We are a national postal operator. Our parcel halls stack mail-order cartons on pallets by hand, and we are tendering for a floor-mounted, five-axis palletizing robot arm with a vacuum tool to take over that work.

1. Supply 200 arms a year.
2. Carry 110 kg at the tool flange, tool included, at a reach of 2,450 mm from the column's turning axis to the wrist's tilting axis.
3. Serve pallets all round: turn 180° either way from the front, at 110°/s or more.
4. If control is lost at full turning speed, reach and load, something solid must end the turn. Our own staff must be able to replace whatever that damages.
5. Bring the wrist at least 500 mm behind the turning axis without turning the column, so that the tool can be serviced away from the pallets. The tool may face any way there.
6. Include a tool for single closed cartons of up to 10 kg. It must not drop one in an emergency stop or a power failure.
7. Our larger grippers bolt to six M10 on a 125 mm circle (ISO 9409-1) or six M10 on 92 mm, with a 63 mm centring bore.
8. The control cabinet is a separate lot. It feeds the motors at up to 380 V and supplies 24 V. Power and signal cables arrive separately and must unplug at the arm. Air is at 6 bar, on G3/8.
9. The arm must know its position after weeks without power, and after any maintenance done with the cabinet off.
10. Return to a taught point within ±0.5 mm.
11. Cardboard dust and splashes: IP54.
12. Weigh no more than 850 kg complete, and have lifting points for our hall cranes.
13. We stock spares for every hall, so use no more than three kinds of drive motor. Each must come off without taking the arm's links apart.

# The design

**Loads at full stretch**

1. **Link lengths.** The shoulder stands 350 mm out and 720 mm up. An upper arm of 1,100 and a forearm of 1,000 complete the 2,450 mm. The tool axis lies 225 mm beyond the wrist's tilt axis, so the load hangs 2,325 mm from the shoulder.

2. **Holding torques.** I estimate 187 kg for the upper arm with its elbow drive, 56 kg for the forearm and 31 kg for the wrist.
   - Shoulder: (110 × 2.325 + 31 × 2.22 + 56 × 1.6 + 187 × 0.63) × 9.81 = 5.22 kN m.
   - Elbow: (110 × 1.225 + 31 × 1.12 + 56 × 0.5) × 9.81 = 1.94 kN m.
   - Wrist tilt, tool level: 110 × 0.225 × 9.81 = 243 N m, plus about 36 N m for the wrist itself.

**An arm that folds past itself**

3. **Forearm beside the upper arm.** A parallelogram would keep the tool level with one motor fewer, but its rods stop the forearm from passing the upper arm. A forked elbow blocks it too, and gets to the rear only over the top or by leaning the upper arm far back. I set the forearm 245 mm to the side, which leaves 25 mm between the tubes. With the upper arm upright and the forearm level to the rear, the wrist is at 350 − 1,000 = −650 mm. The price is twist in the upper arm: (110 + 31 + 56) × 9.81 × 0.245 = 473 N m, which is small beside the bending.

4. **Tubes between castings.** A one-piece cast arm needs no welds, but it needs a core carried along its whole length. I use 6061 tubes, 236 × 18 and 204 × 10, with welded end rings screwed to A356 castings. The upper tube's section modulus is 625,000 mm³, so 5.22 kN m gives 8 MPa. The welds set the limit, so three of the four rings have necks that hold the weld away from the flange. Tubes of 230 × 15 and 200 × 8 would put an estimated 23 MPa on the welds, which bear 26. A break drops the arm, so I allow only 26 / 1.35 = 19.3 MPa. The thicker walls raise the section modulus at the welds by 24% and 30%.

5. **Iron below, aluminium above.** Base and turret are ductile iron, because they take the crash stop and add nothing to the shoulder's load. Everything past the shoulder is aluminium where it can be.

**Five joints from two motors**

6. **Cycloidal reducers as joints.** Belts or open gears would need separate joint bearings and would add backlash. Each bought reducer carries its joint on its own two angular contact bearings. The column's unit sees about 6.5 kN m of tilting from arm and load; its maker must confirm that.

| Axis | Reduction | Continuous torque | Static need | Speed |
|---|---|---|---|---|
| Column | 142 | 3,136 N m | acceleration only | 125°/s |
| Shoulder | 203.5 | 5,700 N m | 5,220 N m | 88°/s |
| Elbow | 141 | 2,450 N m | 1,940 N m | 125°/s |
| Wrist tilt | 81 | 412 N m | 280 N m | 175°/s |
| Tool turn | 81 | 412 N m | acceleration only | 265°/s |

   The shoulder is limited by its motor: 35 N m × 203.5 × 0.8 = 5.7 kN m. The size 320 reducer, at 3,136 N m, would be too small there.

7. **Two motor frames.** A 5.5 kW motor drives the first three axes and a 1.5 kW motor the wrist. Each has a spring-applied brake. At the shoulder it holds 72 × 203.5 = 14.7 kN m before losses.

8. **True pilots.** Four motors carry the reducer's input gear on their own shafts, which allows only 0.03 mm of eccentricity. Those pilots have 0.02 mm of play, and each seat is gauged and recut.

**Cables through a turning column**

9. **Hollow centre, motor to one side.** A coaxial column motor would push the cables outside, where ±180° winds them up. A 28 : 112 gear pair moves the motor 175 mm off centre. A fixed tube keeps the cables out of the grease. Between a clamp under the base's deck and one in the turret, 1,200 mm of harness takes the twist at 150° per metre.

10. **Loops at shoulder and elbow.** Corrugated conduits of 34 mm cross both joints. A ball-jointed holder behind the elbow guides the long loop as the forearm folds through. A sheet guard keeps the shoulder's loop out of the column's gap.

**Ending a runaway turn**

11. **A pin that bends.** A fixed stop costs part of the circle, so a toggle lever on the base swings ±27° and lets the column pass 180° both ways. At full speed the arm, load and rotor store about 4.4 kJ, an estimate. A 51.8 mm pin of S355 yields at 335 × 51.8³ / 6 = 7.8 kN m and absorbs that in about 32° of bending. A rigid pin would pass a far higher force to the castings. One screw frees the bent pin, which is drawn out downward over a hollow in the base.

**Holding cartons, keeping count**

12. **Four 60 mm cups.** At 0.6 bar they pull 4 × 2,827 mm² × 0.06 = 679 N, against 98 N for the carton. With friction of 0.5 they slide at (679 − 98) × 0.5 / 10 = 29 m/s² sideways. Cups of 40 mm would slide at 10; with half of that as the limit, the column could turn at only 78°/s at full reach. The two rows stand 224 mm apart, so that the common 400 × 300 mm carton covers all four cups. The valve feeds the ejector when unpowered, and if the air fails, a non-return valve keeps the vacuum until it leaks away through the cardboard.

13. **Position memory.** With lithium cells in the base, an axis would lose its count as soon as its encoder is unplugged. The multi-turn encoders therefore need no battery: in each, a Wiegand wire makes the pulse that counts a turn, also without power. All five are of one safety-rated kind.

**Making, at 200 a year**

- Base, turret, elbow, both arm roots, forearm head and wrist housing: sand castings, since 200 a year don't repay dies. They need draft, cored rooms and milled seats. The aluminium ones go out for T6 before milling.
- Tubes: extruded to order and sawn, with ends bored and bevelled. Rings: turned, then faced and drilled after welding.
- Motor housings and brake sleeves: one extrusion for each frame, with channels for the tie bolts. Motor shields: milled. Encoder caps: sand-cast.
- Column gears: 16MnCr5, hobbed and case-hardened. At 11 m/s their flanks need grinding, which goes out.
- Shafts, cable tube, stop pin, tool flange and cup stems: turned.
- Plates and covers: laser-cut.
- Bought: reducers, stators, rotors, brakes, encoders, bearings, seals, connectors and vacuum parts.

**Assembly and service**

1. Build the motors on the bench.
2. Fit the large gear and the cable tube to the column reducer, and screw it into the turret from below.
3. Lower the turret onto the base and bolt it from under the deck. Fit the connector plate.
4. Fit the column motor, then the shoulder reducer and motor.
5. Join and hang the upper arm, and fit the elbow drive. Then add the forearm and the complete wrist.
6. Thread the harness, click its contacts into the plugs, fill the grease, set the zeros with pins and mount the tool.

Every motor comes off outward on four screws. The arm must be propped first, because the brake leaves with the motor. Locking bolts for the shoulder, elbow and wrist tilt must be added to hold it. Their places in the castings have to be worked out, clear of the conduits; with the arm stretched out and unloaded, the shoulder's bolt must hold (31 × 2.22 + 56 × 1.6 + 187 × 0.63) × 9.81 = 2.7 kN m. If a motor is dead, a crane must bring the arm to its bolt while the brake is held open.

**Check against the brief**

The model that follows doesn't have the locking bolts or the air receiver yet, and they hold up its release.

- 200 a year: processes suit it; not costed.
- 110 kg at 2,450 mm: met for holding, as long as the tool is level and the load's centre lies within 100 mm of its axis: at 100 mm the shoulder's motor holds (5,220 + 108) / 203.5 = 26 of its 35 N m. Not far beyond that, the wrist's tilt passes its 412 N m. Lifting isn't shown: it takes 93% of the shoulder's continuous torque, on estimated masses, so the motor's heat over a working cycle has to be worked out with the weighed links. Weld fatigue is to be tested: with the thicker walls and their weight I estimate 23 / 1.236 × 1.014 = 18.9 MPa, against the 19.3 that I allow.
- 180° either way: met; with the lever swung to 27°, the pin meets it 1.6° past 180°.
- 110°/s: met by the drive at 125°/s, and with a carton on the cups too: at full reach 110°/s takes 1.92² × 2.675 = 9.9 m/s², and they slide at 29.
- Solid stop: to be tested. A drive out of control may still push with its peak of 7.8 kN m, which the 4.4 kJ leave out; how much further that bends the pin has to be worked out first. Only the column has one; the other axes rely on the controller's limits. Those of the shoulder and elbow have to be safety-rated: both axes' encoders are, and the interface sheet that I send to the cabinet's supplier asks the same of the cabinet.
- Wrist 500 mm behind: met by leaning the arm back: stretched out and 60° from upright, it brings the wrist to 350 − 2,100 × sin 60° = −1,469 mm. With the upper arm upright and the forearm swung past, it is at 650 mm, but the tool reaches 145 mm sideways even with its narrow side to the arm, and the upper tube leaves 127. It has to pass below the tube, which is to be tested.
- 10 kg cartons, never dropped: grip on real cardboard is to be tested. A power failure can also stop the hall's compressor, so an air receiver must be added, with a check valve at its inlet, and sized to feed the ejector until the carton is taken off. At 110°/s braking and turning together take √(7.5² + 9.9²) = 12.4 m/s²; 40 mm cups would slide at 10, and these slide at 29. They suffice if the cabinet brakes the arm at no more than 7.5 m/s², also in a power failure, which the interface sheet demands.
- Gripper circles and bore, supplies, separate plugs: met, for centring spigots up to 8 mm long. The flange's two dowels have a pulling thread, and come out for gripper plates that don't clear them. The interface sheet also asks the cabinet's drives for the encoders' 5 V.
- Position memory: met for weeks without power, and when an encoder is unplugged. Missed when a motor is changed, because its encoder leaves with it: that axis must then be set to zero again with its pins. May a motor change still need the pins? If not, each joint needs a second encoder of its own, whose place has to be worked out.
- ±0.5 mm and IP54: to be tested.
- 850 kg: I budgeted 650 kg, but the walls of castings and tubes bring my estimate to about 750 kg. Within the limit, to be weighed. Four M16 eye bolts go in the feet; the lifting pose is to be tried.
- Motor kinds and removal: met for the kinds, with two, and no link has to come off. Missed for safe removal at the shoulder, elbow and wrist tilt, until locking bolts hold the arm.

design.py (build123d, millimetres) builds the pieces and their assembly, and ends with product, the parts list, where each made piece names the folder of its shop programs. Its other words: bodies: what moves as one, the first standing still; joins: how the copies of a body hold; joints: a tree, each at 0 in the pose drawn; stops: copies that meet at the end of a range; couples: gears, screws, belts and cables; followers: pushed along until they touch; cables: drawn only; order: each copy with the way it comes from, and how far; show: about six seconds of the product at work; stands: false if it is held, hung or bolted down; mounted: what a wall, door or bench holds; pushed: stays until it is moved on; yearly: how many are made in a year; spec: the ratings, loads, sizes and flows of such a product; drives: what moves each axis; tools: tool points with their payload; unit: two parts of one bought reducer or screw. Part 1 of 5:

FILE: design.py
"""Five-axis double-swing palletizing robot: 110 kg at 2,450 mm, with a four-cup vacuum tool."""
import math
from bisect import bisect
from collections import defaultdict, namedtuple
from functools import cache
from itertools import accumulate

from build123d import *


# ---------------------------------------------------------------- axes and pose
SHOULDER_OUT, SHOULDER_UP = 350, 720
UPPER_ARM, FOREARM = 1100, 1000
WRIST_OUT, WRIST_DOWN = 225, 143  # from J4 to the output face of J5
BASE_TURN, UPPER_LEAN, FORE_DROP, TOOL_TURN = -40, 4.5, 12, -32
J1_FACE = 222  # height of the J1 carrier's face
J2_FACE, UPPER_PLANE, J3_FACE, J4_FACE, FORE_PLANE = -88, -230, -357, -467, -475  # along y

# ---------------------------------------------------------------- fits and standard sizes
PLAY = 0.04  # a small seat's clearance, off the shaft
TRUE_FIT = 0.02  # H7/h6: the pilots that centre a motor's shaft on its reducer, which allows 0.03 in all; each is gauged in the machine and recut to size
BOND_GAP = 0.06  # round a stator; its heat-conducting epoxy cures at 130 C, so the housing grips it at every working temperature
BEARING_FIT, KEY_FIT, PIN_FIT, SEAL_FIT = 0.01, 0.03, 0.05, 0.3  # interference: bearing seats k5, keyways P9, the stop's pivot, shaft seals
RUN = 0.1  # running clearance inside bought units
LEAD = 1  # lead-in of seats and spigots
BREAK = 0.3  # milled edges that a hand meets are broken by this much, and small pieces are tumbled
DOWEL_FREE = 2  # a dowel that only clocks a piece lies in a slot, which is this much longer than wide and points at the piece's centring
DRILL_POINT = 140
FIXTURE = 7  # holes that hold a large piece on the mill's plate
COARSE = {3: 0.5, 4: 0.7, 5: 0.8, 6: 1, 8: 1.25, 10: 1.5, 12: 1.75, 16: 2}
CLEAR = {3: 3.4, 4: 4.5, 5: 5.5, 6: 6.6, 8: 9, 10: 11, 12: 13.5, 16: 17.5}
TIE_WAY = {5: 5.8, 6: 7}  # ISO 273 coarse: the tie bolts' channels, which are extruded and not drilled
HEAD = {3: 5.5, 4: 7, 5: 8.5, 6: 10, 8: 13, 10: 16, 12: 18, 16: 24}  # ISO 4762
KEY_AF = {3: 2.5, 4: 3, 5: 4, 6: 5, 8: 6, 10: 8, 12: 10, 16: 14}
WASHERS = {5: (5.3, 10, 1), 8: (8.4, 15, 1.6), 12: (13, 24, 2.5), 16: (17, 30, 3)}  # ISO 7089, and ISO 7092 for M8: bore, outside, thickness
SERRATED = (6.4, 11, 0.7)  # DIN 6798 A, pressed flat
LOCK_NUT, EARTH_NUT, STEM_NUT = (16, 24, 8), (6, 10, 5.2), (10, 16, 8.4)  # ISO 4035 and 4032: thread, flats, height
G18, G18_PITCH, G38, G38_PITCH = 9.73, 0.907, 16.66, 1.337  # ISO 228 G1/8 and G3/8
PLUG, PLUG_RING, FINE = 12, (12.2, 15.9, 1.5), 1.5  # DIN 908 M12 x 1.5 grease plugs on DIN 7603 rings; the pitch of all gland threads
CONDUIT, CONDUIT_THREAD, CONDUIT_NOSE = 34, 36, 44
GLAND, SIGNAL_GLAND, WRIST_GLAND = 25, 16, 32
PLUG_SEAT, PLUG_SUNK = 20, 5
ZERO_HOLE, ZERO_DEEP = 4, 8  # pins in these holes line up with each other, or with a zero mark, at each axis's zero
# Motor connectors: the thread in the motor, the barrel, the plug and its length.
Socket = namedtuple("Socket", "name thread barrel plug length")
HEAVY, POWER, SIGNAL = Socket("Large power", 25, 40, 46, 84), Socket("Power", 25, 28, 35, 66), Socket("Signal", 16, 18, 24, 48)

# ---------------------------------------------------------------- cycloidal reducers
# z = 0 is the carrier's output face, and the motor lies toward +z.
Reducer = namedtuple("Reducer", "size ratio rated kg d spigot carrier length pilot flange case bore pcd screws screw screw_len "
                                "bearing seal web disc crank_at planet planet_w crank post_at post hole cord bolt bolts bolt_deep dowel dowel_at seat")
R320 = Reducer(size="320 hollow", ratio=35.61, rated=3136, kg=79.5, d=440, spigot=380, carrier=320, length=125, pilot=5, flange=(78, 113), case=(8, 123), bore=352,
               pcd=412, screws=16, screw=12, screw_len=55, bearing=22, seal=10, web=42, disc=20, crank_at=112, planet=115, planet_w=14, crank=40, post_at=118, post=48,
               hole=106, cord=3, bolt=16, bolts=((135, -45), (135, -15), (135, 15), (135, 45)), bolt_deep=28, dowel=12, dowel_at=135, seat=242)
R700 = Reducer(size="700", ratio=203.5, rated=7000, kg=102, d=395, spigot=350, carrier=300, length=170, pilot=5, flange=(40, 85), case=(8, 150), bore=326,
               pcd=373, screws=24, screw=12, screw_len=65, bearing=26, seal=12, web=54, disc=29, crank_at=82, planet=112, planet_w=18, crank=44, post_at=100, post=56,
               hole=68, cord=3, bolt=16, bolts=((122, -24), (122, -8), (122, 8), (122, 24), (80, 0)), bolt_deep=32, dowel=12, dowel_at=52, seat=206)
R250 = Reducer(size="250", ratio=141, rated=2450, kg=33, d=266, spigot=228, carrier=198, length=120, pilot=4, flange=(30, 60), case=(7, 106), bore=212,
               pcd=248, screws=20, screw=10, screw_len=50, bearing=18, seal=10, web=39, disc=20, crank_at=54, planet=70, planet_w=13, crank=26, post_at=66, post=34,
               hole=58, cord=2, bolt=12, bolts=((80, -20), (80, 0), (80, 20), (53, 0)), bolt_deep=26, dowel=8, dowel_at=38, seat=156)
R42 = Reducer(size="42", ratio=81, rated=412, kg=6.3, d=159, spigot=133, carrier=112, length=65, pilot=3, flange=(33, 47), case=(5, 60), bore=121,
              pcd=147, screws=12, screw=6, screw_len=25, bearing=10, seal=5, web=23, disc=9, crank_at=30, planet=38, planet_w=7, crank=14, post_at=37, post=18,
              hole=25, cord=2, bolt=8, bolts=((43, -11.5), (43, 11.5), (23, 0)), bolt_deep=17, dowel=5, dowel_at=34, seat=100)
SPIGOT_DEEP, TAIL_ROOM = 10, 4  # the room past the end of a case

# ---------------------------------------------------------------- servo motors with the usual 180 and 130 flanges
# z = 0 is the mounting face, and the shaft points to -z. Bearings and seals: bore, outside, width. Keys: DIN 6885 width, height, length.
# The rear bearing locates the shaft, next to brake and encoder; its circlip is DIN 472: thickness, width, the groove's diameter and width, and the bearing's depth.
# Each tooth of a stator carries a coil, and a phase's four coils lie in one path or two. A brake's coil: bore, outside, and the iron behind it.
Motor = namedtuple("Motor", "kw newton_metres amps frame corner flats flange pilot pcd screw screw_len groove cord front housing rear sleeve lid cap cap_h spigot "
                            "bore stack_at stack winding air core tooth yoke turns paths tie_at tie tie_len shaft shaft_len key end_screw front_bearing rear_bearing seal "
                            "brake brake_len brake_nm brake_pcd brake_screw brake_seat brake_key armature coil circlip power sockets_at lead lead_hole")
LARGE = Motor(kw=5.5, newton_metres=35, amps=21, frame=180, corner=16, flats=176, flange=18, pilot=114.3, pcd=200, screw=12, screw_len=35, groove=130, cord=3,
              front=40, housing=270, rear=25, sleeve=68, lid=12, cap=118, cap_h=66, spigot=5, bore=156, stack_at=80, stack=190, winding=28, air=96, core=50,
              tooth=14, yoke=9, turns=23, paths=2,
              tie_at=86, tie=6, tie_len=390, shaft=35, shaft_len=79, key=(10, 8, 50), end_screw=(10, 30), front_bearing=(40, 80, 18), rear_bearing=(30, 62, 16),
              seal=(40, 62, 7), brake=128, brake_len=60, brake_nm=72, brake_pcd=112, brake_screw=6, brake_seat=25, brake_key=(8, 7, 20), armature=12, coil=(74, 100, 12),
              circlip=(2, 5.5, 65, 2.15, 7), power=HEAVY, sockets_at=(18, 54), lead=3, lead_hole=10)
SMALL = Motor(kw=1.5, newton_metres=7.2, amps=5.4, frame=130, corner=15, flats=126, flange=12, pilot=110, pcd=145, screw=8, screw_len=25, groove=118, cord=2,
              front=26, housing=106, rear=16, sleeve=66, lid=8, cap=84, cap_h=24, spigot=4, bore=108, stack_at=52, stack=56, winding=18, air=66, core=30,
              tooth=9, yoke=6, turns=46, paths=1,
              tie_at=61, tie=5, tie_len=205, shaft=19, shaft_len=30, key=(6, 6, 14), end_screw=(6, 20), front_bearing=(25, 52, 15), rear_bearing=(17, 40, 12),
              seal=(25, 40, 7), brake=84, brake_len=40, brake_nm=12, brake_pcd=72, brake_screw=4, brake_seat=14, brake_key=(5, 5, 12), armature=6, coil=(46, 64, 9),
              circlip=(1.75, 3.9, 42.5, 1.85, 6), power=POWER, sockets_at=(20, 51), lead=1.8, lead_hole=6)
PILOT_H, SHOULDER, WAVE = 4, 5, 2  # the pilot's height, the shaft's shoulder before the face, the wave spring's room
ENCODER, ENCODER_H, ENCODER_EARS, STUB, STUB_L, DISC_T = 58, 34, 68, 9, 16, 1.5
TETHER_T, TETHER_UP = 0.5, 3  # the leaf springs that keep an encoder from turning
CAP_WALL, BRAKE_PILOT, PROTECTOR_ANGLE = 5, 3, 16
SLOT_ANGLES, TOOTH_TIP, SLOT_MOUTH, SLOT_LINER = range(15, 360, 30), 2, 3, 0.5  # the coils are wound through the mouths of a stator's twelve slots

# ---------------------------------------------------------------- base
FOOT_H, FOOT_TIP, FOOT_NOSE, FOOT_ROOT, RIM_R = 30, 436, 22, 128, 312
CONE_LOW, CONE_TOP, BASE_H, BASE_WALL, DECK = 298, 228, 240, 10, 26
ANCHOR_AT, ANCHOR_APART, ANCHOR, PIN_AT, PIN = 350, 72, 22, 395, 20  # eight M20 anchors and two pins 20 H7
BOX_END, BOX_W, BOX_H, WINDOW_W, WINDOW_H, WINDOW_Z = -420, 300, 208, 250, 145, 104
PLATE_W, PLATE_H, PLATE_T = 290, 185, 4  # connector plate
BASE_HOLE, RIBS, RIB, DECK_RELIEF = 124, 5, 9, (220, 12)  # the ribs are 0.9 of the cone's wall, and the deck is thinner inside the carrier's bolts
LIFTING = 16  # a thread in each foot for an eye bolt DIN 580 of 700 kg
GREASE_AT, GREASE_ANGLE, GREASE_WAY, GREASE_RING, GREASE_BOSS, TAPER_PLUG = 135, 90, 8, (12, 2), 244, 10  # J1's grease goes in under the reducer
# The stop of J1. Its dog is of S355 and is meant to bend: 7.8 kN m through 32 degrees take the 4.4 kJ of a crash at full speed, load and reach, with the motor's rotor.
# It then presses the mouth of its bore with 210 MPa. The toggle lever, which lets J1 pass 180 degrees, lies against a lug and bears 135 kN. A bent dog is renewed.
STOP_R, DOG, DOG_H = 262, 52, 80
DOG_DEEP, DOG_PLAY, DOG_GROOVE, DOG_SCREW, DOG_POINT = 95, 0.2, (62, 6, 3.5), (8, 16), (5.5, 4)  # the screw's point lies in a groove: height, width, depth
FLUTE_ANGLE, FLUTE, FLUTE_LOW = 120, 62, 152  # a hollow in the cone's far side, over which the dog is drawn out
LEVER_PIVOT, LEVER_L, LEVER_SWING, LEVER_EYE, LEVER_T, LEVER_Z, HORN, HORN_TOP = -375, 113, 27, 66, 38, 212, 40, 65
PIVOT, PIVOT_DEEP, PIVOT_HEAD, PAD_T, LUG_SPAN, LUG_T, LUG_STOCK = 40, 50, (48, 3), 46, (-42, 16), 50, 4
CLAMP_Y, CLAMP_BORE, CLAMP_SIDE, CLAMP_DROP = -208, 42, 50, 70  # harness clamp under the deck
EARTH_X, EARTH_BOSS, EARTH_DROP = -180, 20, 4  # the base's earth screw, on a bare boss under the deck

# ---------------------------------------------------------------- turret and J1 gears
TURRET_R, TURRET_TOP, DOME_R, DOME_TOP, LUG_TIP = 246, 388, 162, 446, 305
CHEEK_NEAR, CHEEK_FAR, CHEEK_POCKET, RING_R = -77, 72, 22, 210
SLOPE, SLOPE_AT = 48, (-45, 530)  # the cheek's back, and the conduit's place on it
HATCH_AT, HATCH, HATCH_HOLE, HATCH_T, HATCH_Y = (114, 556), 118, 84, 6, 76
MODULE, PINION_TEETH, WHEEL_TEETH, BACKLASH, PINION_ANGLE = 2.5, 28, 112, 0.2, 105
CASE, CASE_HRC = 0.5, 60  # depth and hardness of the gears' case
WHEEL_Z, WHEEL_W, WHEEL_WEB, WHEEL_BORE, WHEEL_PCD, PINION_W, PINION_HUB = 385, 24, 12, 108, 128, 28, 56
GEAR_BEARING, GEAR_BEARING_Z, TUBE_SEAL = (100, 125, 13), 416, (80, 100, 10)
CABLE_TUBE, CABLE_BORE, CABLE_FLANGE, CABLE_PCD, CABLE_TOP, CABLE_CORD, CABLE_GROOVE = 80, 72, 110, 96, 452, 2, 8
LINER_BORE, LINER_FIT, LINER_COLLAR, LINER_NOSE, LINER_EASE = 62, 0.15, (78, 5), 4, 4  # the tube's liner stands out at both ends, with round mouths
GUARD_Y, GUARD_X, GUARD_Z, GUARD_T, GUARD_WINGS, GUARD_FOLD, GUARD_TOP = -252, (-106, 74), (284, 402), 2, (85, 48), 40, 55
J1_LEVEL, J1_ZERO = 426, 60  # the grease outlet, which lies over the gears' teeth, and the angle of the zero holes
TURRET_CLAMP_Z, TURRET_CLAMP_W, CHEEK_INNER = 478, 16, 58  # harness clamp over the cable tube
MARK_W, MARK_H, MARK_T, MARK_LINE = 26, 32, 1.5, (5, 12)
MARK_ANGLE = 194  # their pad lies on the parting of the mould

# ---------------------------------------------------------------- arms
# Each tube has a welded ring at both ends, whose length counts from its collar
# Button screws blank the threads for accessories: their distances from the joint, on the upper or rear side and on the other.
Arm = namedtuple("Arm", "d wall start end collar pilot screw root_pcd root_bore root_len tip_screw tip_pcd tip_bore tip_len root_ring tip_ring washers dowel tip_dowels buttons")
UPPER = Arm(d=236, wall=18, start=240, end=885, collar=236, pilot=206, screw=12, root_pcd=176, root_bore=152, root_len=50, tip_screw=16, tip_pcd=120, tip_bore=88, tip_len=65,
            root_ring=105, tip_ring=44, washers=True, dowel=10, tip_dowels=(90, 198, 342), buttons=((310, 815), (310, 815)))
FORE = Arm(d=204, wall=10, start=135, end=865, collar=206, pilot=180, screw=10, root_pcd=150, root_bore=130, root_len=45, tip_screw=10, tip_pcd=106, tip_bore=78, tip_len=50,
           root_ring=65, tip_ring=18, washers=False, dowel=8, tip_dowels=(90,), buttons=((235, 315, 575, 645, 785), (315, 575, 785)))
BUTTON, BUTTON_LEN, PILLAR = 10, 12, (24, 25)  # the forearm's first thread holds a hexagon pillar: flats, height
# Each weld fills a V of 60 degrees through the whole wall; its first run melts the land, and its last is dressed flush.
# Both root rings and the upper tip ring have a neck, which keeps the weld away from where the flange bends the wall. They are welded over the shoes of an inside
# line-up clamp, which comes apart and leaves by the root ring's bore. Each weld's root is bored flush, and both its faces are dye-tested after an X-ray: FAT 45.
# The forearm's tip ring is welded last, onto its own spigot: FAT 25.
WELD_BEVEL, WELD_GAP, WELD_LAND, TUBE_SKIM, TUBE_FIT = 30, 4, 0.5, 1, 0.15
RING_PILOT, RING_SPIGOT, TUBE_SCREWS, TUBE_GRIP, TIP_TAP = 4, 12, 10, 24, 32
RING = RING_PILOT + FORE.tip_ring + RING_SPIGOT  # the flange of both tip rings
DOWEL_OUT = 3  # a ring's dowels are pressed into it, this far outside the circle of its screws
NECK_FLANGE, NECK_SWELL, NECK_CONE = 26, 4, (29, 39)  # a root ring's flange; its neck thickens toward the flange
TIP_SWELL, TIP_CONE = 1, (37, 39)  # so does the neck of the upper tip ring
ROOT_NECK = 132  # the bore of the upper arm's root, which leaves a wall to the seats of the tube's screws
# Hoofs: radius and height of the disc, radius and floor of the pocket, the circle of the cover's screws, the drill that seats the tube's screws.
Hoof = namedtuple("Hoof", "r disc pocket floor cover_at reach")
ROOT = Hoof(r=187, disc=24, pocket=150, floor=34, cover_at=132, reach=30)
FORE_ROOT = Hoof(r=132, disc=20, pocket=100, floor=26, cover_at=85, reach=20)
HEAD_END = Hoof(r=88, disc=16, pocket=60, floor=22, cover_at=46, reach=0)
COVER_T, COVER_GAP = 3, 3
ELBOW_R, MOTOR_POCKET, ELBOW_PORTS = 152, 132, (170, 34)
ELBOW_BOSS = (150, 32)  # the collar's flange is thicker round the tube's screws
HOLDER_EAR, HOLDER_UP, HOLDER_W, HOLDER_STUD, HOLDER_TURN = (-26, 164, 178), 42, 30, (12, 16), 45  # the conduit's holder, behind the elbow's drum
HEAD_CUTBACK, HEAD_LAND, HEAD_BOSS = 101, 128, (94, 26)
HEAD_EASE = 8  # radius in the corners of the harness's cored way through the head's flange
HEAD_GLAND, GLAND_SLANT, GLAND_ROOM = (72, 42), 30, 52  # the harness leaves by the pocket, across the axis of J4, with room for a socket
J4_DRUM, J5_DRUM, J5_RIM, DRUM_TOP = 96, 89, 27, 90
# Rows along the tube: x, half width, bottom, top, fullness above and below, widest line.
ROOT_ROWS = [(-180, 20, 6, 35, (3, 3), 18), (-170, 62, 6, 38, (4, 4), 18), (-150, 101, 6, 41, (5, 5), 18), (-110, 144, 6, 48, (5, 5), 18), (-60, 171, 6, 68, (5, 5), 19),
             (0, 181, 6, 105, (5, 5), 22), (60, 174, 6, 162, (4, 5), 36), (110, 157, 6, 215, (3.2, 5), 62), (160, 136, 8, 250, (2.5, 3.6), 100),
             (205, 121, 18, 260, (2.1, 2.3), 132), (240, 118, 24, 260, (2, 2), 142)]
FORE_ROOT_ROWS = [(-127, 16, 4, 28, (3, 3), 14), (-118, 50, 4, 32, (4, 4), 14), (-98, 83, 4, 36, (5, 5), 14), (-55, 116, 4, 72, (5, 5), 15), (0, 128, 4, 140, (5, 5), 22),
                  (50, 123, 4, 190, (3.8, 5), 50), (92, 111, 7, 216, (2.6, 3.2), 90), (116, 105, 12, 221, (2.1, 2.2), 112), (135, 103, 15, 221, (2, 2), 118)]
ELBOW_ROWS = [(20, 128, 14, 140, (4, 5), 80), (65, 126, 12, 170, (3.6, 5), 92), (110, 122, 10, 222, (3, 4), 110), (150, 120, 9, 243, (2.4, 3), 124),
              (185, 118, 9, 245, (2.1, 2.3), 127), (215, 118, 9, 245, (2, 2), 127)]
HEAD_ROWS = [(-83, 12, -20, 24, (3, 3), -8), (-74, 40, -24, 27, (4, 4), -8), (-50, 68, -36, 31, (4, 4), -8), (0, 84, -62, 44, (3.5, 3), -8), (40, 90, -86, 64, (2.8, 2.5), -8),
             (80, 99, -105, 88, (2.2, 2.1), -8), (110, 103, -111, 95, (2, 2), -8), (135, 103, -111, 95, (2, 2), -8)]

# ---------------------------------------------------------------- tool flange and vacuum tool
FLANGE, FLANGE_T, FLANGE_BORE, FLANGE_DEEP, FLANGE_CIRCLES, FLANGE_DOWEL = 160, 26, 63, 8, (125, 92), 10
PULLED = 20, 6, 10  # the flange's dowels are drawn out for gripper plates that don't clear them: length, pulling thread, its depth
TOOL_L, TOOL_W, TOOL_T = 220, 210, 8
PROFILE, SLOT, LIP, SLOT_W, SLOT_DEEP = 20, 6.2, 1.8, 11, 6.1  # 20 x 20 with slot 6
BAR_L, BAR_AT, BAR_SCREW_AT, RAIL_L, RAIL_AT, CUP_AT = 290, 98, 80, 460, 112, 158  # a carton of 400 x 300 covers all four cups
STEM, STEM_UP, STEM_FOOT, STEM_DOWN = 10, 32, 15, 28
BLOCK_L, BLOCK_W, BLOCK_H, BLOCK_FOOT = 36, 20, 20, 6  # the gauge's air block

# ---------------------------------------------------------------- frames
X, Y, Z = Vector(1, 0, 0), Vector(0, 1, 0), Vector(0, 0, 1)


def play(d):
    """A spigot's clearance. It comes off the spigot, unless that is a bought reducer's."""
    return round(0.06 + d / 4000, 2)


def polar(r, angle):
    return r * math.cos(math.radians(angle)), r * math.sin(math.radians(angle))


def circle_of(d, count, first=0.0):
    return [polar(d / 2, first + 360 * k / count) for k in range(count)]


def corners(x, y):
    return [(x, y), (-x, y), (-x, -y), (x, -y)]


def facing(origin, way, x=None):
    """A plane on a face; way points out of the metal."""
    way = Vector(way)
    return Plane(origin, x_dir=x or (Y if abs(way.X) > 0.7 else X), z_dir=way)


def back(plane, z=0.0):
    """The plane at height z, looking the other way."""
    return Plane(plane.origin + plane.z_dir * z, x_dir=plane.x_dir, z_dir=-plane.z_dir)


def within(frame, plane):
    return Plane(frame.location * plane.location)


def spun(plane, angle):
    return Plane(plane.location * Rot(0, 0, angle))


UPPER_WAY, FORE_WAY = Z.rotate(Axis.Y, -UPPER_LEAN), X.rotate(Axis.Y, FORE_DROP)
J2 = Vector(SHOULDER_OUT, 0, SHOULDER_UP)
J3 = J2 + UPPER_WAY * UPPER_ARM
J4 = J3 + FORE_WAY * FOREARM
BASE_AT = spun(Plane.XY, BASE_TURN)
ROOT_AT = Plane(J2 + Y * J2_FACE, UPPER_WAY, -Y)
ELBOW_AT = Plane(J3 + Y * J3_FACE, -UPPER_WAY, Y)
FORE_ROOT_AT = Plane(J3 + Y * J3_FACE, FORE_WAY, -Y)
HEAD_AT = Plane(J4 + Y * J4_FACE, -FORE_WAY, Y)
WRIST_AT = Plane(J4 + Y * FORE_PLANE, X, Z)
J4_SEAT, J5_SEAT = Plane((0, J4_FACE - FORE_PLANE, 0), X, -Y), Plane((WRIST_OUT, 0, -WRIST_DOWN), X, Z)  # in the wrist housing
J1_CASE, J1_OUT = Plane.XY.offset(J1_FACE), BASE_AT.offset(J1_FACE)
J2_CASE, J2_OUT = Plane(ROOT_AT.origin, X, Y), back(ROOT_AT)
J3_CASE, J3_OUT = ELBOW_AT, back(FORE_ROOT_AT)
J4_CASE, J4_OUT = within(WRIST_AT, J4_SEAT), back(HEAD_AT)
J5_CASE = within(WRIST_AT, J5_SEAT)
J5_OUT = spun(J5_CASE, TOOL_TURN)
TURRET_FOOT = J1_FACE + R320.flange[1]
PINION_AT = polar(MODULE * (PINION_TEETH + WHEEL_TEETH) / 2, PINION_ANGLE)
J1_MOTOR_SEAT = Plane((*PINION_AT, J1_FACE + R320.seat), X, Z)
LARGE_MOTORS = [spun(J1_MOTOR_SEAT, 90), spun(J2_CASE.offset(R700.seat), 180), spun(J3_CASE.offset(R250.seat), 180)]  # sockets lie toward their +x
SMALL_MOTORS = [spun(J4_CASE.offset(R42.seat), 90), spun(J5_CASE.offset(R42.seat), -90)]
UPPER_AT = Plane(J2 + Y * UPPER_PLANE, Y, UPPER_WAY)  # z along the tube, from the joint
FORE_AT = Plane(J3 + Y * FORE_PLANE, Y, FORE_WAY)
ROOT_MID, ELBOW_MID = J2_FACE - UPPER_PLANE, UPPER_PLANE - J3_FACE  # each tube's axis over the output face
FORE_ROOT_MID, HEAD_MID = J3_FACE - FORE_PLANE, FORE_PLANE - J4_FACE


# ================================================================ features
# A row of holes or a seat on a face. kind: drill, tap, ream, spot (flat floor), cone (countersink) or seat (a milled bore).
# above: how far the cut reaches over the face; through: how far a tap's drill goes on. The programs take their places and depths from these.
Cut = namedtuple("Cut", "name kind on spots d depth pitch above through", defaults=(0, 0, 0))
CENTRE = [(0, 0)]


def tapped(name, on, spots, d, depth, pitch=None, through=0):
    return Cut(name, "tap", on, spots, d, depth, pitch or COARSE[d], 0, through)


def bored(name, on, d, depth, above=0, at=CENTRE):
    return Cut(name, "seat", on, at, d, depth, 0, above)


def counterbored(name, on, spots, screw, head, grip, above):
    """Screws whose heads or washers bear on the plane, and which pass through grip."""
    return [Cut(name + " seats", "spot", on, spots, head + (2 if screw > 8 else 1), 0, 0, above), Cut(name, "drill", on, spots, CLEAR[screw], grip + 1)]


def tap_drill(cut):
    """The drill's diameter and full depth."""
    if cut.kind == "tap":
        return round((cut.d - cut.pitch) * 10) / 10, max(cut.depth + 2 * cut.pitch, cut.through)
    return (cut.d - 0.15, cut.depth + 2) if cut.kind == "ream" else (cut.d, cut.depth)


def point_of(d):
    return d / 2 / math.tan(math.radians(DRILL_POINT / 2))


def rounded_path(points):
    """Closed (x, y) or (x, y, radius) corners as runs: (start, end), or (start, middle, end) for an arc."""
    knees = []
    for a, b, c in zip(points[-1:] + points[:-1], points, points[1:] + points[:1]):
        here = Vector(*b[:2])
        u, v = (Vector(*a[:2]) - here).normalized(), (Vector(*c[:2]) - here).normalized()
        if len(b) == 2:
            knees.append((here,))
            continue
        half = math.radians(u.get_angle(v)) / 2
        leg = b[2] / math.tan(half)
        knees.append((here + u * leg, here + (u + v).normalized() * (b[2] / math.sin(half) - b[2]), here + v * leg))
    runs = []
    for knee, after in zip(knees, knees[1:] + knees[:1]):
        runs += [knee] * (len(knee) == 3) + [(knee[-1], after[0])] * ((knee[-1] - after[0]).length > 1e-6)
    return runs


def outline(points, on=Plane.XY):
    """A sketch through corners, which may have a radius."""
    edges = [Edge.make_line(*run) if len(run) == 2 else Edge.make_three_point_arc(*run) for run in rounded_path(list(points))]
    return Face(Wire(edges)).moved(on.location)


def round_body(points, on=Plane.XY):
    """A half section (r, z) revolved about the plane's normal."""
    return Solid.revolve(outline(points, Plane.XZ), 360, Axis.Z).moved(on.location)


def turned(points, on=Plane.XY, mode=Mode.ADD):
    revolve(outline(points, within(on, Plane.XZ)), Axis(on.origin, on.z_dir), mode=mode)


def collar(inner, outer, z0, z1, on=Plane.XY, mode=Mode.ADD):
    turned([(inner / 2, z0), (outer / 2, z0), (outer / 2, z1), (inner / 2, z1)], on, mode)


def raised(points, on, height, draft=0.0, edge=0.0):
    """A sketch raised from a plane, with draft and a rounded top edge."""
    with BuildPart() as boss:
        extrude(outline(points, on), amount=abs(height), dir=on.z_dir * math.copysign(1, height))
        if draft:
            sides = [f for f in boss.faces() if abs(f.normal_at().dot(on.z_dir)) < 0.01]
            add(boss.part.solid().draft(sides, on if height > 0 else back(on), draft), mode=Mode.REPLACE)
        if edge:
            fillet(boss.faces().sort_by(Axis(on.origin, on.z_dir * math.copysign(1, height)))[-1].edges(), edge)
    return boss.part


def places(cut, lift=0.0, frame=Plane.XY):
    return [frame.location * cut.on.location * Pos(x, y, lift) for x, y in cut.spots]


def machine(cuts):
    """Takes holes and seats out of the part that is being built."""
    for cut in cuts:
        r, top, (core, deep) = cut.d / 2, cut.above + 0.5, tap_drill(cut)
        point = [(core / 2, -deep), (0, -deep - point_of(core))]
        half = {"drill": [(r, top), *point],
                "tap": [(r, top), (r, -cut.depth), (core / 2, -cut.depth), *point],
                "ream": [(r, top), (r, -deep), *point],
                "spot": [(r, top), (r, -cut.depth), (0, -cut.depth)],
                "cone": [(r, top), (r, 0), (0, -r)],
                "seat": [(r + LEAD, top), (r + LEAD, 0), (r, -LEAD), (r, -cut.depth), (0, -cut.depth)]}[cut.kind]
        if cut.kind == "seat" and cut.above:
            half = [(r, top), (r, -cut.depth), (0, -cut.depth)]
        tool = round_body([(0, top), *half])
        add([tool.moved(at) for at in places(cut)], mode=Mode.SUBTRACT)


def dowel_slot(mouth, d, depth):
    """Takes a dowel's slot, along the plane's x, out of the part that is being built."""
    with BuildSketch(mouth) as slot:
        SlotOverall(d + DOWEL_FREE, d + TRUE_FIT)
    extrude(slot.sketch, amount=-depth, mode=Mode.SUBTRACT)


def section(x, half, z0, z1, powers, mid):
    """The outline across x: a power of 2 is an ellipse, 5 nearly square."""
    edges = []
    for high, power in zip((z1 - mid, z0 - mid), powers):
        turns = [k * math.pi / 400 for k in range(401)]
        fine = [Vector(x, half * math.copysign(abs(math.cos(t)) ** (2 / power), math.cos(t)), mid + high * (math.sin(t) ** (2 / power) if 0 < k < 400 else 0))
                for k, t in enumerate(turns)]
        run = [0, *accumulate((b - a).length for a, b in zip(fine, fine[1:]))]
        spots = [(bisect(run, s := run[-1] * k / 12) - 1, s) for k in range(1, 12)]
        points = [fine[0], *(fine[i] + (fine[i + 1] - fine[i]) * ((s - run[i]) / (run[i + 1] - run[i])) for i, s in spots), fine[-1]]
        ways = [Vector(0, 0, way * high).normalized() * (run[-1] / 12) for way in (1, -1)]
        edges.append(Edge.make_spline(points, ways, parameters=list(range(13)), scale=False))
    return Wire(edges)


def flowing(rows, count=22):
    """A smooth solid along x through rows, lofted at even steps so that it doesn't bulge."""
    flat = [(*r[:4], *r[4], r[5]) for r in rows]
    steps = [math.hypot(b[0] - a[0], max(abs(v - u) for u, v in zip(a[1:4], b[1:4]))) for a, b in zip(flat, flat[1:])]
    rates = [[(v - u) / h for u, v in zip(a, b)] for a, b, h in zip(flat, flat[1:], steps)]
    slopes = [rates[0], *([2 * p * q / (p + q) if p * q > 0 else 0 for p, q in zip(a, b)] for a, b in zip(rates, rates[1:])), rates[-1]]
    wires = []
    for i in range(count):
        s, k = i * sum(steps) / (count - 1), 0
        while k < len(steps) - 1 and s > steps[k]:
            s, k = s - steps[k], k + 1
        t, h = s / steps[k], steps[k]
        r = [(1 + 2 * t) * (1 - t) ** 2 * a + t * (1 - t) ** 2 * h * p + t * t * (3 - 2 * t) * b + t * t * (t - 1) * h * q
             for a, b, p, q in zip(flat[k], flat[k + 1], slopes[k], slopes[k + 1])]
        wires.append(section(*r[:4], r[4:6], r[6]))
    return Solid.make_loft(wires)


def boss(on, d, height):
    """A cast round boss that ends at the plane."""
    return round_body([(0, 0), (d / 2, 0), (d / 2 + height / 8, -height), (0, -height)], on)


# ---------------------------------------------------------------- what the joints share
def bolt_spots(r):
    return [polar(at, angle + 120 * k) for k in range(3) for at, angle in r.bolts]


def case_spots(r):
    return circle_of(r.pcd, r.screws, PINION_ANGLE + 180 / r.screws if r is R320 else 180 / r.screws)


def motor_spots(m):
    return circle_of(m.pcd, 4, 45)


def case_cuts(r, frame, rim):
    """Where a reducer's case sits in its housing."""
    seat = back(frame, r.flange[1])
    return [bored("flange recess", back(frame, rim), r.d + 3, r.flange[1] - rim), bored("case spigot", seat, r.spigot + TRUE_FIT, SPIGOT_DEEP + 4),
            tapped("case screws", seat, case_spots(r), r.screw, r.screw_len - (r.flange[1] - r.flange[0]) + 3)]


def tail_cut(r, frame):
    """The room of a case that runs on past its spigot."""
    start = r.flange[1] + SPIGOT_DEEP + 4
    return bored("room for the case's tail", back(frame, start), r.spigot - 2, r.case[1] + TAIL_ROOM - start, above=1)


def motor_wall(m):
    """Between a motor and its reducer's grease."""
    return 32 if m is LARGE else 12


def motor_cuts(m, seat, depth=0):
    """The pilot runs through the wall, so that it can be cut in one holding with the reducer's seat."""
    return [bored("motor pilot H7", seat, m.pilot, depth or motor_wall(m) + 1), tapped("motor screws", seat, motor_spots(m), m.screw, m.screw_len - m.flange + 3)]


def carrier_cuts(r, floor):
    """Where a link is screwed to a carrier: z = 0 on the carrier's face, heads and hardened washers sunk under the floor."""
    _, washer, thick = WASHERS[r.bolt]
    grip = floor - r.bolt - 1 - thick
    return [bored("carrier pilot", back(Plane.XY, -r.pilot), r.carrier + play(r.carrier), r.pilot),
            *counterbored("carrier bolts", Plane.XY.offset(grip), bolt_spots(r), r.bolt, washer, grip, floor - grip)]


def carrier_slot(r, face=back(Plane.XY)):
    """Mouth, width and depth of the slot in which a carrier's dowel clocks what its pilot centres."""
    return Plane(face.location * Pos(r.dowel_at, 0)), r.dowel, r.dowel + 1


def grease_room(r, m, frame):
    """The cast room behind a reducer, and the way for the motor's shaft."""
    wall, way = r.seat - motor_wall(m), m.pilot / 2 - 8
    inner = r.spigot / 2 - 2
    return round_body([(0, r.flange[1] + SPIGOT_DEEP), (inner, r.flange[1] + SPIGOT_DEEP), (inner - 1, wall, 5),
                       (way, wall), (way, r.seat - PILOT_H), (0, r.seat - PILOT_H)], frame)


def tube_spots(pcd):
    return circle_of(pcd, TUBE_SCREWS)


def tube_dowel(pcd, angles=(90,)):
    return [polar(pcd / 2 + DOWEL_OUT, angle) for angle in angles]


def collar_face(x, mid):
    return facing((x, 0, mid), X)


def root_cuts(a, hoof, mid):
    """The collar of a root: the tube's screws go in from the pocket."""
    face = collar_face(a.start, mid)
    heads = back(face, -RING_PILOT - TUBE_GRIP)
    return [bored("tube pilot H7", face, a.pilot, RING_PILOT),
            Cut("tube screws", "drill", face.offset(-RING_PILOT), tube_spots(a.root_pcd), CLEAR[a.screw], TUBE_GRIP + 1),
            Cut("tube screw seats", "spot", heads, tube_spots(a.root_pcd), hoof.reach, 0, 0, heads.origin.X - hoof.pocket / 2)]


def tip_cuts(a, length, mid):
    """The collar at a tube's far end: the screws go in through the tube."""
    face = collar_face(length - a.end, mid)
    return [bored("tube pilot H7", face, a.pilot, RING_PILOT), tapped("tube screws", face.offset(-RING_PILOT), tube_spots(a.tip_pcd), a.tip_screw, TIP_TAP)]


def collar_slots(a, face, spots):
    """Mouth, width and depth of each radial slot in which a ring's dowel clocks the collar that its pilot centres."""
    return [(within(face, Plane((x, y, -RING_PILOT), (x, y, 0), Z)), a.dowel, a.dowel + 1) for x, y in spots]


def root_slots(a, mid):
    return collar_slots(a, collar_face(a.start, mid), tube_dowel(a.root_pcd))


def tip_slots(a, length, mid):
    return collar_slots(a, collar_face(length - a.end, mid), tube_dowel(a.tip_pcd, a.tip_dowels))


def cover_spots(hoof):
    return circle_of(2 * hoof.cover_at, 3, 60)


def cover_cuts(hoof):
    return [tapped("cover screws", Plane.XY.offset(hoof.floor), cover_spots(hoof), 4, 9)]


def pocket(hoof, grow=0.0):
    """The open pocket of a hoof, with draft."""
    return round_body([(0, hoof.floor - grow), (hoof.pocket + grow, hoof.floor - grow, 2 + grow), (hoof.pocket + grow + 5, 280), (0, 280)])


def hoof_disc(hoof, r):
    return round_body([(0, -r.pilot), (hoof.r, -r.pilot), (hoof.r, hoof.disc, 6), (hoof.r - 14, hoof.disc + 2), (0, hoof.disc + 2)])


def zero_hole(r, angle, z, frame=Plane.XY, lean=0):
    """A radial hole in a rim, square to a face that leans."""
    return Cut("zero hole", "ream", within(spun(frame, angle), facing((r, 0, z), X.rotate(Axis.Y, -lean))), CENTRE, ZERO_HOLE, ZERO_DEEP)


def plug_cuts(name, on, above, through):
    return [Cut(name + " seat", "spot", on, CENTRE, PLUG_SEAT, 0, 0, above), tapped(name, on, CENTRE, PLUG, 16, FINE, through)]


def grease_inlet(hoof):
    """In the middle of a pocket's floor, under its cover; it opens onto the reducer's first gears."""
    return plug_cuts("grease inlet", Plane.XY.offset(hoof.floor - PLUG_SUNK), PLUG_SUNK, hoof.floor)


def named(cuts, name, nth=0):
    return [c for c in cuts if c.name == name][nth]


# ================================================================ base
BOX_FACE = facing((BOX_END, 0, WINDOW_Z), -X, Y)
PLATE_SPOTS = [*corners(PLATE_W / 2 - 10, PLATE_H / 2 - 10), (0, PLATE_H / 2 - 10), (0, 10 - PLATE_H / 2)]
TAPER, LUG_FLOOR = math.degrees(math.asin((LEVER_EYE - HORN) / 2 / LEVER_L)), LEVER_Z - 1
FLANK = LEVER_SWING - TAPER
# Each lug's face, at the horn: x runs along the lever's flank, and y into the lug.
LUGS = [Plane(Vector(LEVER_PIVOT, 0, BOX_H) + Vector(polar(LEVER_L, s * LEVER_SWING)) + Vector(polar(HORN / 2, s * (FLANK + 90))), Vector(polar(1, s * FLANK)), Z * s) for s in (1, -1)]
ANCHORS = [polar(math.hypot(ANCHOR_AT, ANCHOR_APART / 2), 45 + 90 * k + s * math.degrees(math.atan2(ANCHOR_APART / 2, ANCHOR_AT))) for k in range(4) for s in (1, -1)]
DECK_TOP = Plane.XY.offset(J1_FACE)
EARTH_FACE, FLUTE_AT = facing((EARTH_X, 0, J1_FACE - DECK - EARTH_DROP), -Z), Plane((*polar(STOP_R, FLUTE_ANGLE), FLUTE_LOW))
GREASE_SPOT = [polar(GREASE_AT, GREASE_ANGLE)]
GREASE_INLET = within(spun(Plane.XY, GREASE_ANGLE), facing((GREASE_BOSS - 1, 0, J1_FACE - DECK / 2), X))
CONE_FOOT, CONE_HEAD, BASE_ZERO_Z = (CONE_LOW, FOOT_H + 3), (CONE_TOP - 2, BASE_H), J1_FACE - 6
CONE_SLOPE = (CONE_FOOT[0] - CONE_HEAD[0]) / (CONE_HEAD[1] - CONE_FOOT[1])
BASE_SLOT = carrier_slot(R320, Plane.XY.offset(J1_FACE))
BASE_CUTS = [
    bored("room for the case", Plane.XY.offset(BASE_H), R320.spigot + 8, BASE_H - J1_FACE - R320.pilot),
    bored("carrier pilot", DECK_TOP.offset(R320.pilot), R320.carrier + play(R320.carrier), R320.pilot),
    Cut("carrier bolts", "drill", DECK_TOP, bolt_spots(R320), CLEAR[R320.bolt], DECK + 1),
    Cut("carrier bolt seats", "spot", back(DECK_TOP, 2 - DECK), bolt_spots(R320), 30, 0, 0, 4),
    Cut("anchor seats", "spot", Plane.XY.offset(FOOT_H - 2), ANCHORS, 40, 0, 0, 3),
    Cut("anchors", "drill", back(Plane.XY), ANCHORS, ANCHOR, FOOT_H),
    Cut("locating pins H7", "ream", back(Plane.XY), circle_of(2 * PIN_AT, 2, 45), PIN, FOOT_H + 1),
    bored("lever pivot", Plane.XY.offset(LEVER_Z), PIVOT - PIN_FIT, PIVOT_DEEP, at=[(LEVER_PIVOT, 0)]),
    Cut("seat of the grease ring", "spot", DECK_TOP, GREASE_SPOT, sum(GREASE_RING) + 0.5, 0.75 * GREASE_RING[1]),
    Cut("grease way", "drill", DECK_TOP, GREASE_SPOT, GREASE_WAY, DECK / 2),
    tapped("grease inlet", GREASE_INLET, CENTRE, PLUG, TAPER_PLUG + 4, FINE, GREASE_BOSS - GREASE_AT),
    zero_hole(CONE_HEAD[0] + CONE_SLOPE * (BASE_H - BASE_ZERO_Z), J1_ZERO, BASE_ZERO_Z, lean=math.degrees(math.atan(CONE_SLOPE))),
    tapped("harness clamp", back(DECK_TOP, -DECK), [(0, -CLAMP_Y)], 8, 14),
    Cut("earth seat", "spot", EARTH_FACE, CENTRE, EARTH_BOSS + 6, 0, 0, 2), tapped("earth screw", EARTH_FACE, CENTRE, 6, 13),
    tapped("plate screws", BOX_FACE, PLATE_SPOTS, 6, 11),
    Cut("fixture holes in the feet", "drill", back(Plane.XY), circle_of(2 * ANCHOR_AT, 4, 45), FIXTURE, FOOT_H + 1),
    tapped("lifting threads", back(Plane.XY), circle_of(2 * ANCHOR_AT, 4, 45), LIFTING, FOOT_H + 4),
    Cut("fixture holes in the deck", "drill", DECK_TOP, circle_of(2 * 84, 6), FIXTURE, DECK + 1),
]
LEVER_PAD = [(LEVER_PIVOT + x, y, 12) for x, y in ((-32, -34), (36, -120), (110, -120), (110, 120), (36, 120), (-32, 34))]
FOOT = [(200, -FOOT_ROOT - 48), (FOOT_TIP, -FOOT_NOSE, 12), (FOOT_TIP, FOOT_NOSE, 12), (200, FOOT_ROOT + 48)]
BOX_SECTION = [(-BOX_W / 2 - 5, 0), (BOX_W / 2 + 5, 0), (BOX_W / 2, BOX_H, 8), (-BOX_W / 2, BOX_H, 8)]
BOX_INSIDE = [(x, y * side, 10) for x, y, side in ((BOX_END + 18, BOX_W / 2 - BASE_WALL, -1), (-165, BOX_W / 2 - BASE_WALL - 2, -1), (-165, BOX_W / 2 - BASE_WALL - 2, 1),
                                                   (BOX_END + 18, BOX_W / 2 - BASE_WALL, 1))]


@cache
def base_skin():
    with BuildPart() as skin:
        turned([(0, 0), (RIM_R, 0), (RIM_R - 1, FOOT_H + 2, 5), (*CONE_FOOT, 6), (*CONE_HEAD, 10), (0, BASE_H)])
        with PolarLocations(0, 4, 45):
            add(raised(FOOT, Plane.XY, FOOT_H, 2, 3))
        extrude(outline(BOX_SECTION, Plane.YZ.offset(BOX_END)), amount=-BOX_END - 150, dir=X)  # connector box
        add(boss(Plane((LEVER_PIVOT, 0, LEVER_Z)), LEVER_EYE + 2, LEVER_Z - BOX_H + 2))
        for lug in LUGS:
            plan = [lug.from_local_coords((x, y, 0)) for x, y in ((LUG_SPAN[0], -LUG_STOCK), (LUG_SPAN[1], -LUG_STOCK), (LUG_SPAN[1], LUG_T), (LUG_SPAN[0], LUG_T))]
            add(raised([(p.X, p.Y, 6) for p in plan], Plane.XY.offset(BOX_H - 2), LEVER_Z + LEVER_T - BOX_H + 2, 2, 3))
        inlet = [(CONE_TOP - 10, -16), (GREASE_BOSS, -16, 6), (GREASE_BOSS, 16, 6), (CONE_TOP - 10, 16)]
        add(raised(inlet, spun(DECK_TOP.offset(-2 * DECK), GREASE_ANGLE), 2 * DECK + 4, 2, 4))  # boss of the grease inlet
        turned([(0, 0), (FLUTE / 2, 0, 6), (FLUTE / 2 + 3, BASE_H - FLUTE_LOW), (0, BASE_H - FLUTE_LOW)], FLUTE_AT, Mode.SUBTRACT)
    return skin.part


@cache
def base_room():
    """The hollow under the cone and in the box, with ribs under the deck."""
    under, (relief, high) = J1_FACE - DECK, DECK_RELIEF
    with BuildPart() as room:
        turned([(0, -1), (CONE_LOW - BASE_WALL - 2, -1), (CONE_LOW - BASE_WALL - 3, FOOT_H, 20), (CONE_TOP - BASE_WALL + 15, under, 14), (relief / 2 + 4, under, 4),
                (relief / 2 - 4, under + high, 6), (BASE_HOLE / 2, under + high), (BASE_HOLE / 2, J1_FACE + 1), (0, J1_FACE + 1)])
        turned([(0, -BASE_WALL), (FLUTE / 2 + BASE_WALL, -BASE_WALL, 14), (FLUTE / 2 + BASE_WALL + 3, BASE_H - FLUTE_LOW), (0, BASE_H - FLUTE_LOW)], FLUTE_AT, Mode.SUBTRACT)
        with PolarLocations(0, RIBS, -120, 300):
            add(raised([(160, under + 5), (300, under + 5), (300, 10), (272, 10), (200, under - 50)], Plane.XZ.offset(-RIB / 2), RIB), mode=Mode.SUBTRACT)
        add(raised(BOX_INSIDE, Plane.XY.offset(-1), under - 4, 1.5, 6))
        extrude(outline([(x, y, 12) for x, y in corners(WINDOW_W / 2, WINDOW_H / 2)], BOX_FACE.offset(1)), amount=34, dir=X)
        add(raised(LEVER_PAD, Plane.XY.offset(LEVER_Z), -PAD_T, 3, 4), mode=Mode.SUBTRACT)  # backs the stop's pivot and lugs
        add(boss(back(Plane((LEVER_PIVOT, 0, LEVER_Z)), -PIVOT_DEEP - 7), PIVOT + 20, 14), mode=Mode.SUBTRACT)
        add(boss(EARTH_FACE.offset(2), EARTH_BOSS, EARTH_DROP + 4), mode=Mode.SUBTRACT)
    return room.part


@cache
def make_base():
    with BuildPart() as base:
        add(base_skin())
        add(base_room(), mode=Mode.SUBTRACT)
        for lug in LUGS:  # milled faces of the lugs
            side = [(LUG_SPAN[0], 0), (LUG_SPAN[1], 0), (LUG_SPAN[1], -2 * LUG_STOCK), (LUG_SPAN[0], -2 * LUG_STOCK)]
            extrude(outline(side, lug).moved(Pos(0, 0, LUG_FLOOR - BOX_H)), amount=HORN_TOP, dir=Z, mode=Mode.SUBTRACT)
        machine(BASE_CUTS)
        dowel_slot(*BASE_SLOT)
    return base.part


# ================================================================ turret
SIDE = Plane.XZ  # x forward, y up, its normal toward the arm
UNDER = back(Plane.XY, TURRET_FOOT)
SLOPE_WAY = Vector(*polar(1, SLOPE + 90)[:1], 0, polar(1, SLOPE + 90)[1])
CONDUIT_SEAT = Plane(Vector(SLOPE_AT[0], 0, SLOPE_AT[1]) - SLOPE_WAY * 3, Y, SLOPE_WAY)

HATCH_FACE = facing((HATCH_AT[0], HATCH_Y, HATCH_AT[1]), Y)
HATCH_SPOTS = circle_of(102, 4, 45)
RING_FACE = back(J2_CASE, R700.case[0])
TURRET_MARKS = [polar(at, MARK_ANGLE) for at in (216, 216 + MARK_W + 1)]
GUARD_FACE = facing((sum(GUARD_X) / 2, GUARD_Y, TURRET_FOOT + 26), -Y)
GUARD_SPOTS = [(-40, 0), (40, 0)]
PEDESTAL, PEDESTAL_TOP, PEDESTAL_END, MOTOR_STEP = 97, J1_MOTOR_SEAT.origin.Z, PINION_AT[1] + 94, 92
J1_OUTLET, CLAMP_SCREW = facing((PINION_AT[0], PEDESTAL_END - 1, J1_LEVEL), Y), facing((0, CHEEK_FAR, TURRET_CLAMP_Z), Y)
DOG_SIDE = facing((LUG_TIP, 0, TURRET_FOOT + DOG_GROOVE[0]), X)
J2_MOTOR_SEAT = J2_CASE.offset(R700.seat)
TURRET_CUTS = [
    bored("case spigot", UNDER, R320.spigot + TRUE_FIT, SPIGOT_DEEP + 4),
    tapped("J1 case screws", UNDER, [(x, -y) for x, y in case_spots(R320)], R320.screw, 23),
    bored("gear bearing H7", back(Plane.XY, GEAR_BEARING_Z), GEAR_BEARING[1], GEAR_BEARING[2] + WAVE),
    bored("tube seal H8", back(Plane.XY, GEAR_BEARING_Z + GEAR_BEARING[2] + WAVE), TUBE_SEAL[1], TUBE_SEAL[2]),
    bored("stop dog", UNDER, DOG, DOG_DEEP, at=[(STOP_R, 0)]),
    tapped("stop dog screw", DOG_SIDE, CENTRE, DOG_SCREW[0], LUG_TIP - STOP_R - DOG / 2 + 3),
    *motor_cuts(LARGE, J1_MOTOR_SEAT, PILOT_H + 2),
    Cut("way for the pinion", "seat", J1_MOTOR_SEAT.offset(-PILOT_H - 2), CENTRE, 94, 24, 0, 1),
    *plug_cuts("J1 outlet", J1_OUTLET, 2, 20),
    zero_hole(TURRET_R, J1_ZERO, TURRET_FOOT + 10),
    Cut("harness clamp", "drill", CLAMP_SCREW, CENTRE, CLEAR[8], CHEEK_FAR - CHEEK_INNER + 1),
    *case_cuts(R700, J2_CASE, R700.case[0]), tail_cut(R700, J2_CASE),
    *motor_cuts(LARGE, J2_MOTOR_SEAT),
    tapped("J2 plugs", J2_MOTOR_SEAT, circle_of(224, 2, 90), PLUG, 16, FINE, 36),
    tapped("zero marks", RING_FACE, TURRET_MARKS, 4, 9),
    tapped("guard screws", GUARD_FACE, GUARD_SPOTS, 6, 13),
    tapped("hatch screws", HATCH_FACE, HATCH_SPOTS, 5, 12),
    Cut("fixture holes", "drill", UNDER, [polar(232, a) for a in (45, 135, 190, 310)], FIXTURE, TURRET_TOP - TURRET_FOOT + 2),
    tapped("conduit", CONDUIT_SEAT, CENTRE, CONDUIT_THREAD, 19, FINE),
]


def on_slope(x, inset=0.0):
    """The point of the cheek's back at x, or so far inside it."""
    return x, SLOPE_AT[1] + (x - SLOPE_AT[0]) * math.tan(math.radians(SLOPE)) - inset / math.cos(math.radians(SLOPE))


CHEEK = [(-118, 370), (298, 370), (302, 414, 60), (350, 482, 150), (440, 552), (300, 760), on_slope(165), (*on_slope(-118), 30)]
DOG_BOSS = TURRET_FOOT + DOG_DEEP + 8
CHEEK_HOLLOW = [(-76, DOME_TOP + 4, 5), (176, DOME_TOP, 10), (186, 386, 10), (220, 386, 10), (226, DOG_BOSS, 10), (298, DOG_BOSS, 8), (314, 466, 8), (290, 560),
                on_slope(180, 15), (*on_slope(-76, 15), 5)]
CHEEK_REAR = [(-70, DOME_TOP + 7, 5), (108, DOME_TOP + 7, 8), (*on_slope(108, 17), 8), (*on_slope(-70, 17), 4)]
CHEEK_DENT = [(124, 425, 18), (268, 425, 18), (308, 486, 10), (232, 520, 150), (176, 566, 20), (124, 566, 18)]
PEDESTAL_PLAN = [(PINION_AT[0] + x, *rest) for x, *rest in ((-PEDESTAL - 5, 0), (PEDESTAL + 5, 0), (PEDESTAL, PEDESTAL_END, 24), (-PEDESTAL, PEDESTAL_END, 24))]


@cache
def turret_skin():
    rim, seat = R700.case[0], R700.seat
    with BuildPart() as skin:
        add(raised(CHEEK, SIDE, -CHEEK_NEAR, 2, 10))
        add(raised(CHEEK, SIDE, -CHEEK_FAR, 2, 10))
        add(raised(CHEEK_DENT, SIDE.offset(-CHEEK_NEAR + 1), -CHEEK_POCKET, 14, 6), mode=Mode.SUBTRACT)
        turned([(0, TURRET_FOOT), (TURRET_R, TURRET_FOOT), (TURRET_R - 2, TURRET_TOP - 2, 10), (DOME_R + 3, TURRET_TOP + 4, 8), (DOME_R - 1, DOME_TOP - 10, 20),
                (0, DOME_TOP + 2)])  # platform and gear dome
        turned([(0, rim), (RING_R - 2, rim), (RING_R, -J2_FACE), (RING_R - 3, 128, 40), (190, 158, 30), (180, seat - 10, 24), (130, seat - 3), (129, seat), (0, seat)], J2_CASE)
        lug = [(150, -150), (LUG_TIP - 4, -52, 25), (LUG_TIP, 0), (LUG_TIP - 4, 52, 25), (150, 150)]
        ridge = [(-152, TURRET_FOOT), (152, TURRET_FOOT), (152, TURRET_TOP - 7), (0, TURRET_TOP - 2), (-152, TURRET_TOP - 7)]
        add(raised(lug, Plane.XY.offset(TURRET_FOOT), TURRET_TOP - TURRET_FOOT) & raised(ridge, Plane.YZ, LUG_TIP + 5))  # lug of the stop dog
        slant = [(0, TURRET_FOOT), (PEDESTAL_END + 5, TURRET_FOOT), (PEDESTAL_END + 5, PEDESTAL_TOP + 2), (0, PEDESTAL_TOP + 7.5)]
        add(raised(PEDESTAL_PLAN, Plane.XY.offset(TURRET_FOOT), DOME_TOP) & raised(slant, Plane.YZ.offset(-TURRET_R), 2 * TURRET_R))  # pedestal of the J1 motor
        add(boss(HATCH_FACE, HATCH + 2, 8))
        add(raised([(x, y, 6) for x, y in corners(58, 17)], GUARD_FACE.offset(-24), 24, 3))
        add(raised([(198, -18), (260, -18, 5), (260, 18, 5), (198, 18)], spun(RING_FACE.offset(-14), MARK_ANGLE), 14, 3))  # pad of the zero marks
    return skin.part


@cache
def turret_rooms():
    """The J1 gear room with the hollow cheek over it, and the J2 grease room."""
    roof, low = GEAR_BEARING_Z, TURRET_FOOT + SPIGOT_DEEP
    with BuildPart() as cheek:
        extrude(outline(CHEEK_HOLLOW, SIDE.offset(42)), amount=42 + CHEEK_INNER, dir=Y)
        add(raised(CHEEK_REAR, SIDE.offset(40), 23))
        collar(0, 2 * RING_R + 8, 0, R700.seat, J2_CASE, Mode.SUBTRACT)
    with BuildPart() as room:
        turned([(0, low), (188, low), (187, 369, 6), (155, 371), (150, 376), (148, roof, 4), (44, roof), (44, DOME_TOP + 6), (0, DOME_TOP + 6)])
        turned([(0, 358), (20, 358), (30, 373), (80, 375, 10), (80, PEDESTAL_TOP - 29, 10), (0, PEDESTAL_TOP - 29)], Plane((*PINION_AT, 0)))
        add(cheek.part)
        collar(0, 88, DOME_TOP + 6, DOME_TOP + 14)
        collar(0, HATCH_HOLE, -30, 1, HATCH_FACE)
        turned([(0, -20), (13, -20), (13, 0), (25, 0), (25, 4), (0, 4)], CONDUIT_SEAT)  # the conduit's seat and way are cored
    inner, wall = R700.spigot / 2 - 3, R700.seat - motor_wall(LARGE)
    relief = round_body([(126, wall - 8), (inner + 1, wall - 8), (inner - 4, wall + 11, 14), (132, wall + 14, 5)], J2_CASE)
    return room.part, grease_room(R700, LARGE, J2_CASE) + relief


@cache
def make_turret():
    with BuildPart() as turret:
        add(turret_skin())
        add(turret_rooms(), mode=Mode.SUBTRACT)
        extrude(outline([(x, y + 10) for x, y in corners(PEDESTAL + 10, MOTOR_STEP + 10)], J1_MOTOR_SEAT), amount=10, dir=Z, mode=Mode.SUBTRACT)  # milled face of the J1 motor
        machine(TURRET_CUTS)
    return turret.part


# ================================================================ upper arm: root and elbow
ROOT_PORT = facing((ROOT.pocket + 5, 0, ROOT_MID), -X)
ROOT_CUTS = [*carrier_cuts(R700, ROOT.floor), *cover_cuts(ROOT), *root_cuts(UPPER, ROOT, ROOT_MID), *grease_inlet(ROOT),
             Cut("conduit seat", "spot", ROOT_PORT, CENTRE, 50, 0, 0, 10), tapped("conduit", ROOT_PORT, CENTRE, CONDUIT_THREAD, 17, FINE),
             zero_hole(ROOT.r, MARK_ANGLE - 90, 2)]  # it faces the turret's marks when the arm is upright


@cache
def root_skin():
    with BuildPart() as skin:
        add(flowing(ROOT_ROWS))
        add(hoof_disc(ROOT, R700))
    return skin.part


@cache
def root_room():
    with BuildPart() as room:
        collar(0, ROOT_NECK, -120, 1 - RING_PILOT, collar_face(UPPER.start, ROOT_MID))
        collar(0, 2 * ROOT.pocket + 34, 0, 280, mode=Mode.SUBTRACT)
    return room.part


@cache
def make_arm_root():
    with BuildPart() as root:
        add(root_skin())
        add([pocket(ROOT), root_room()], mode=Mode.SUBTRACT)
        machine(ROOT_CUTS)
        for slot in carrier_slot(R700), *root_slots(UPPER, ROOT_MID):
            dowel_slot(*slot)
    return root.part


ELBOW_FACE = back(Plane.XY, R250.case[0])
ELBOW_SEAT = Plane.XY.offset(R250.seat)
PORT_FACE = Plane.XY.offset(ELBOW_MID + UPPER.collar / 2 + 1)
ELBOW_MARKS = [(153, -44), (153, 14)]
ELBOW_LUG, ELBOW_EAR = facing((-26, ELBOW_R + 35, 44), Y), facing(HOLDER_EAR, Y)
ELBOW_CUTS = [
    *case_cuts(R250, Plane.XY, R250.case[0]), *motor_cuts(LARGE, ELBOW_SEAT), *tip_cuts(UPPER, UPPER_ARM, ELBOW_MID),
    tapped("plugs", ELBOW_SEAT, [polar(102, 90), polar(102, 270)], PLUG, 16, FINE, 36),
    tapped("zero marks", ELBOW_FACE, ELBOW_MARKS, 4, 9),
    tapped("conduit", PORT_FACE, [ELBOW_PORTS], CONDUIT_THREAD, 17, FINE, 32),
    tapped("power gland", PORT_FACE, [(ELBOW_PORTS[0], -ELBOW_PORTS[1])], GLAND, 15, FINE, 32),
    tapped("encoder gland", PORT_FACE, [(ELBOW_PORTS[0], -3)], SIGNAL_GLAND, 15, FINE, 32),
    tapped("lifting eye", ELBOW_LUG, CENTRE, 12, 22),  # for the upper arm alone; the whole robot is lifted by its feet
    tail_cut(R250, Plane.XY), tapped("conduit holder", ELBOW_EAR, CENTRE, HOLDER_STUD[0], HOLDER_STUD[1] + 2),
]
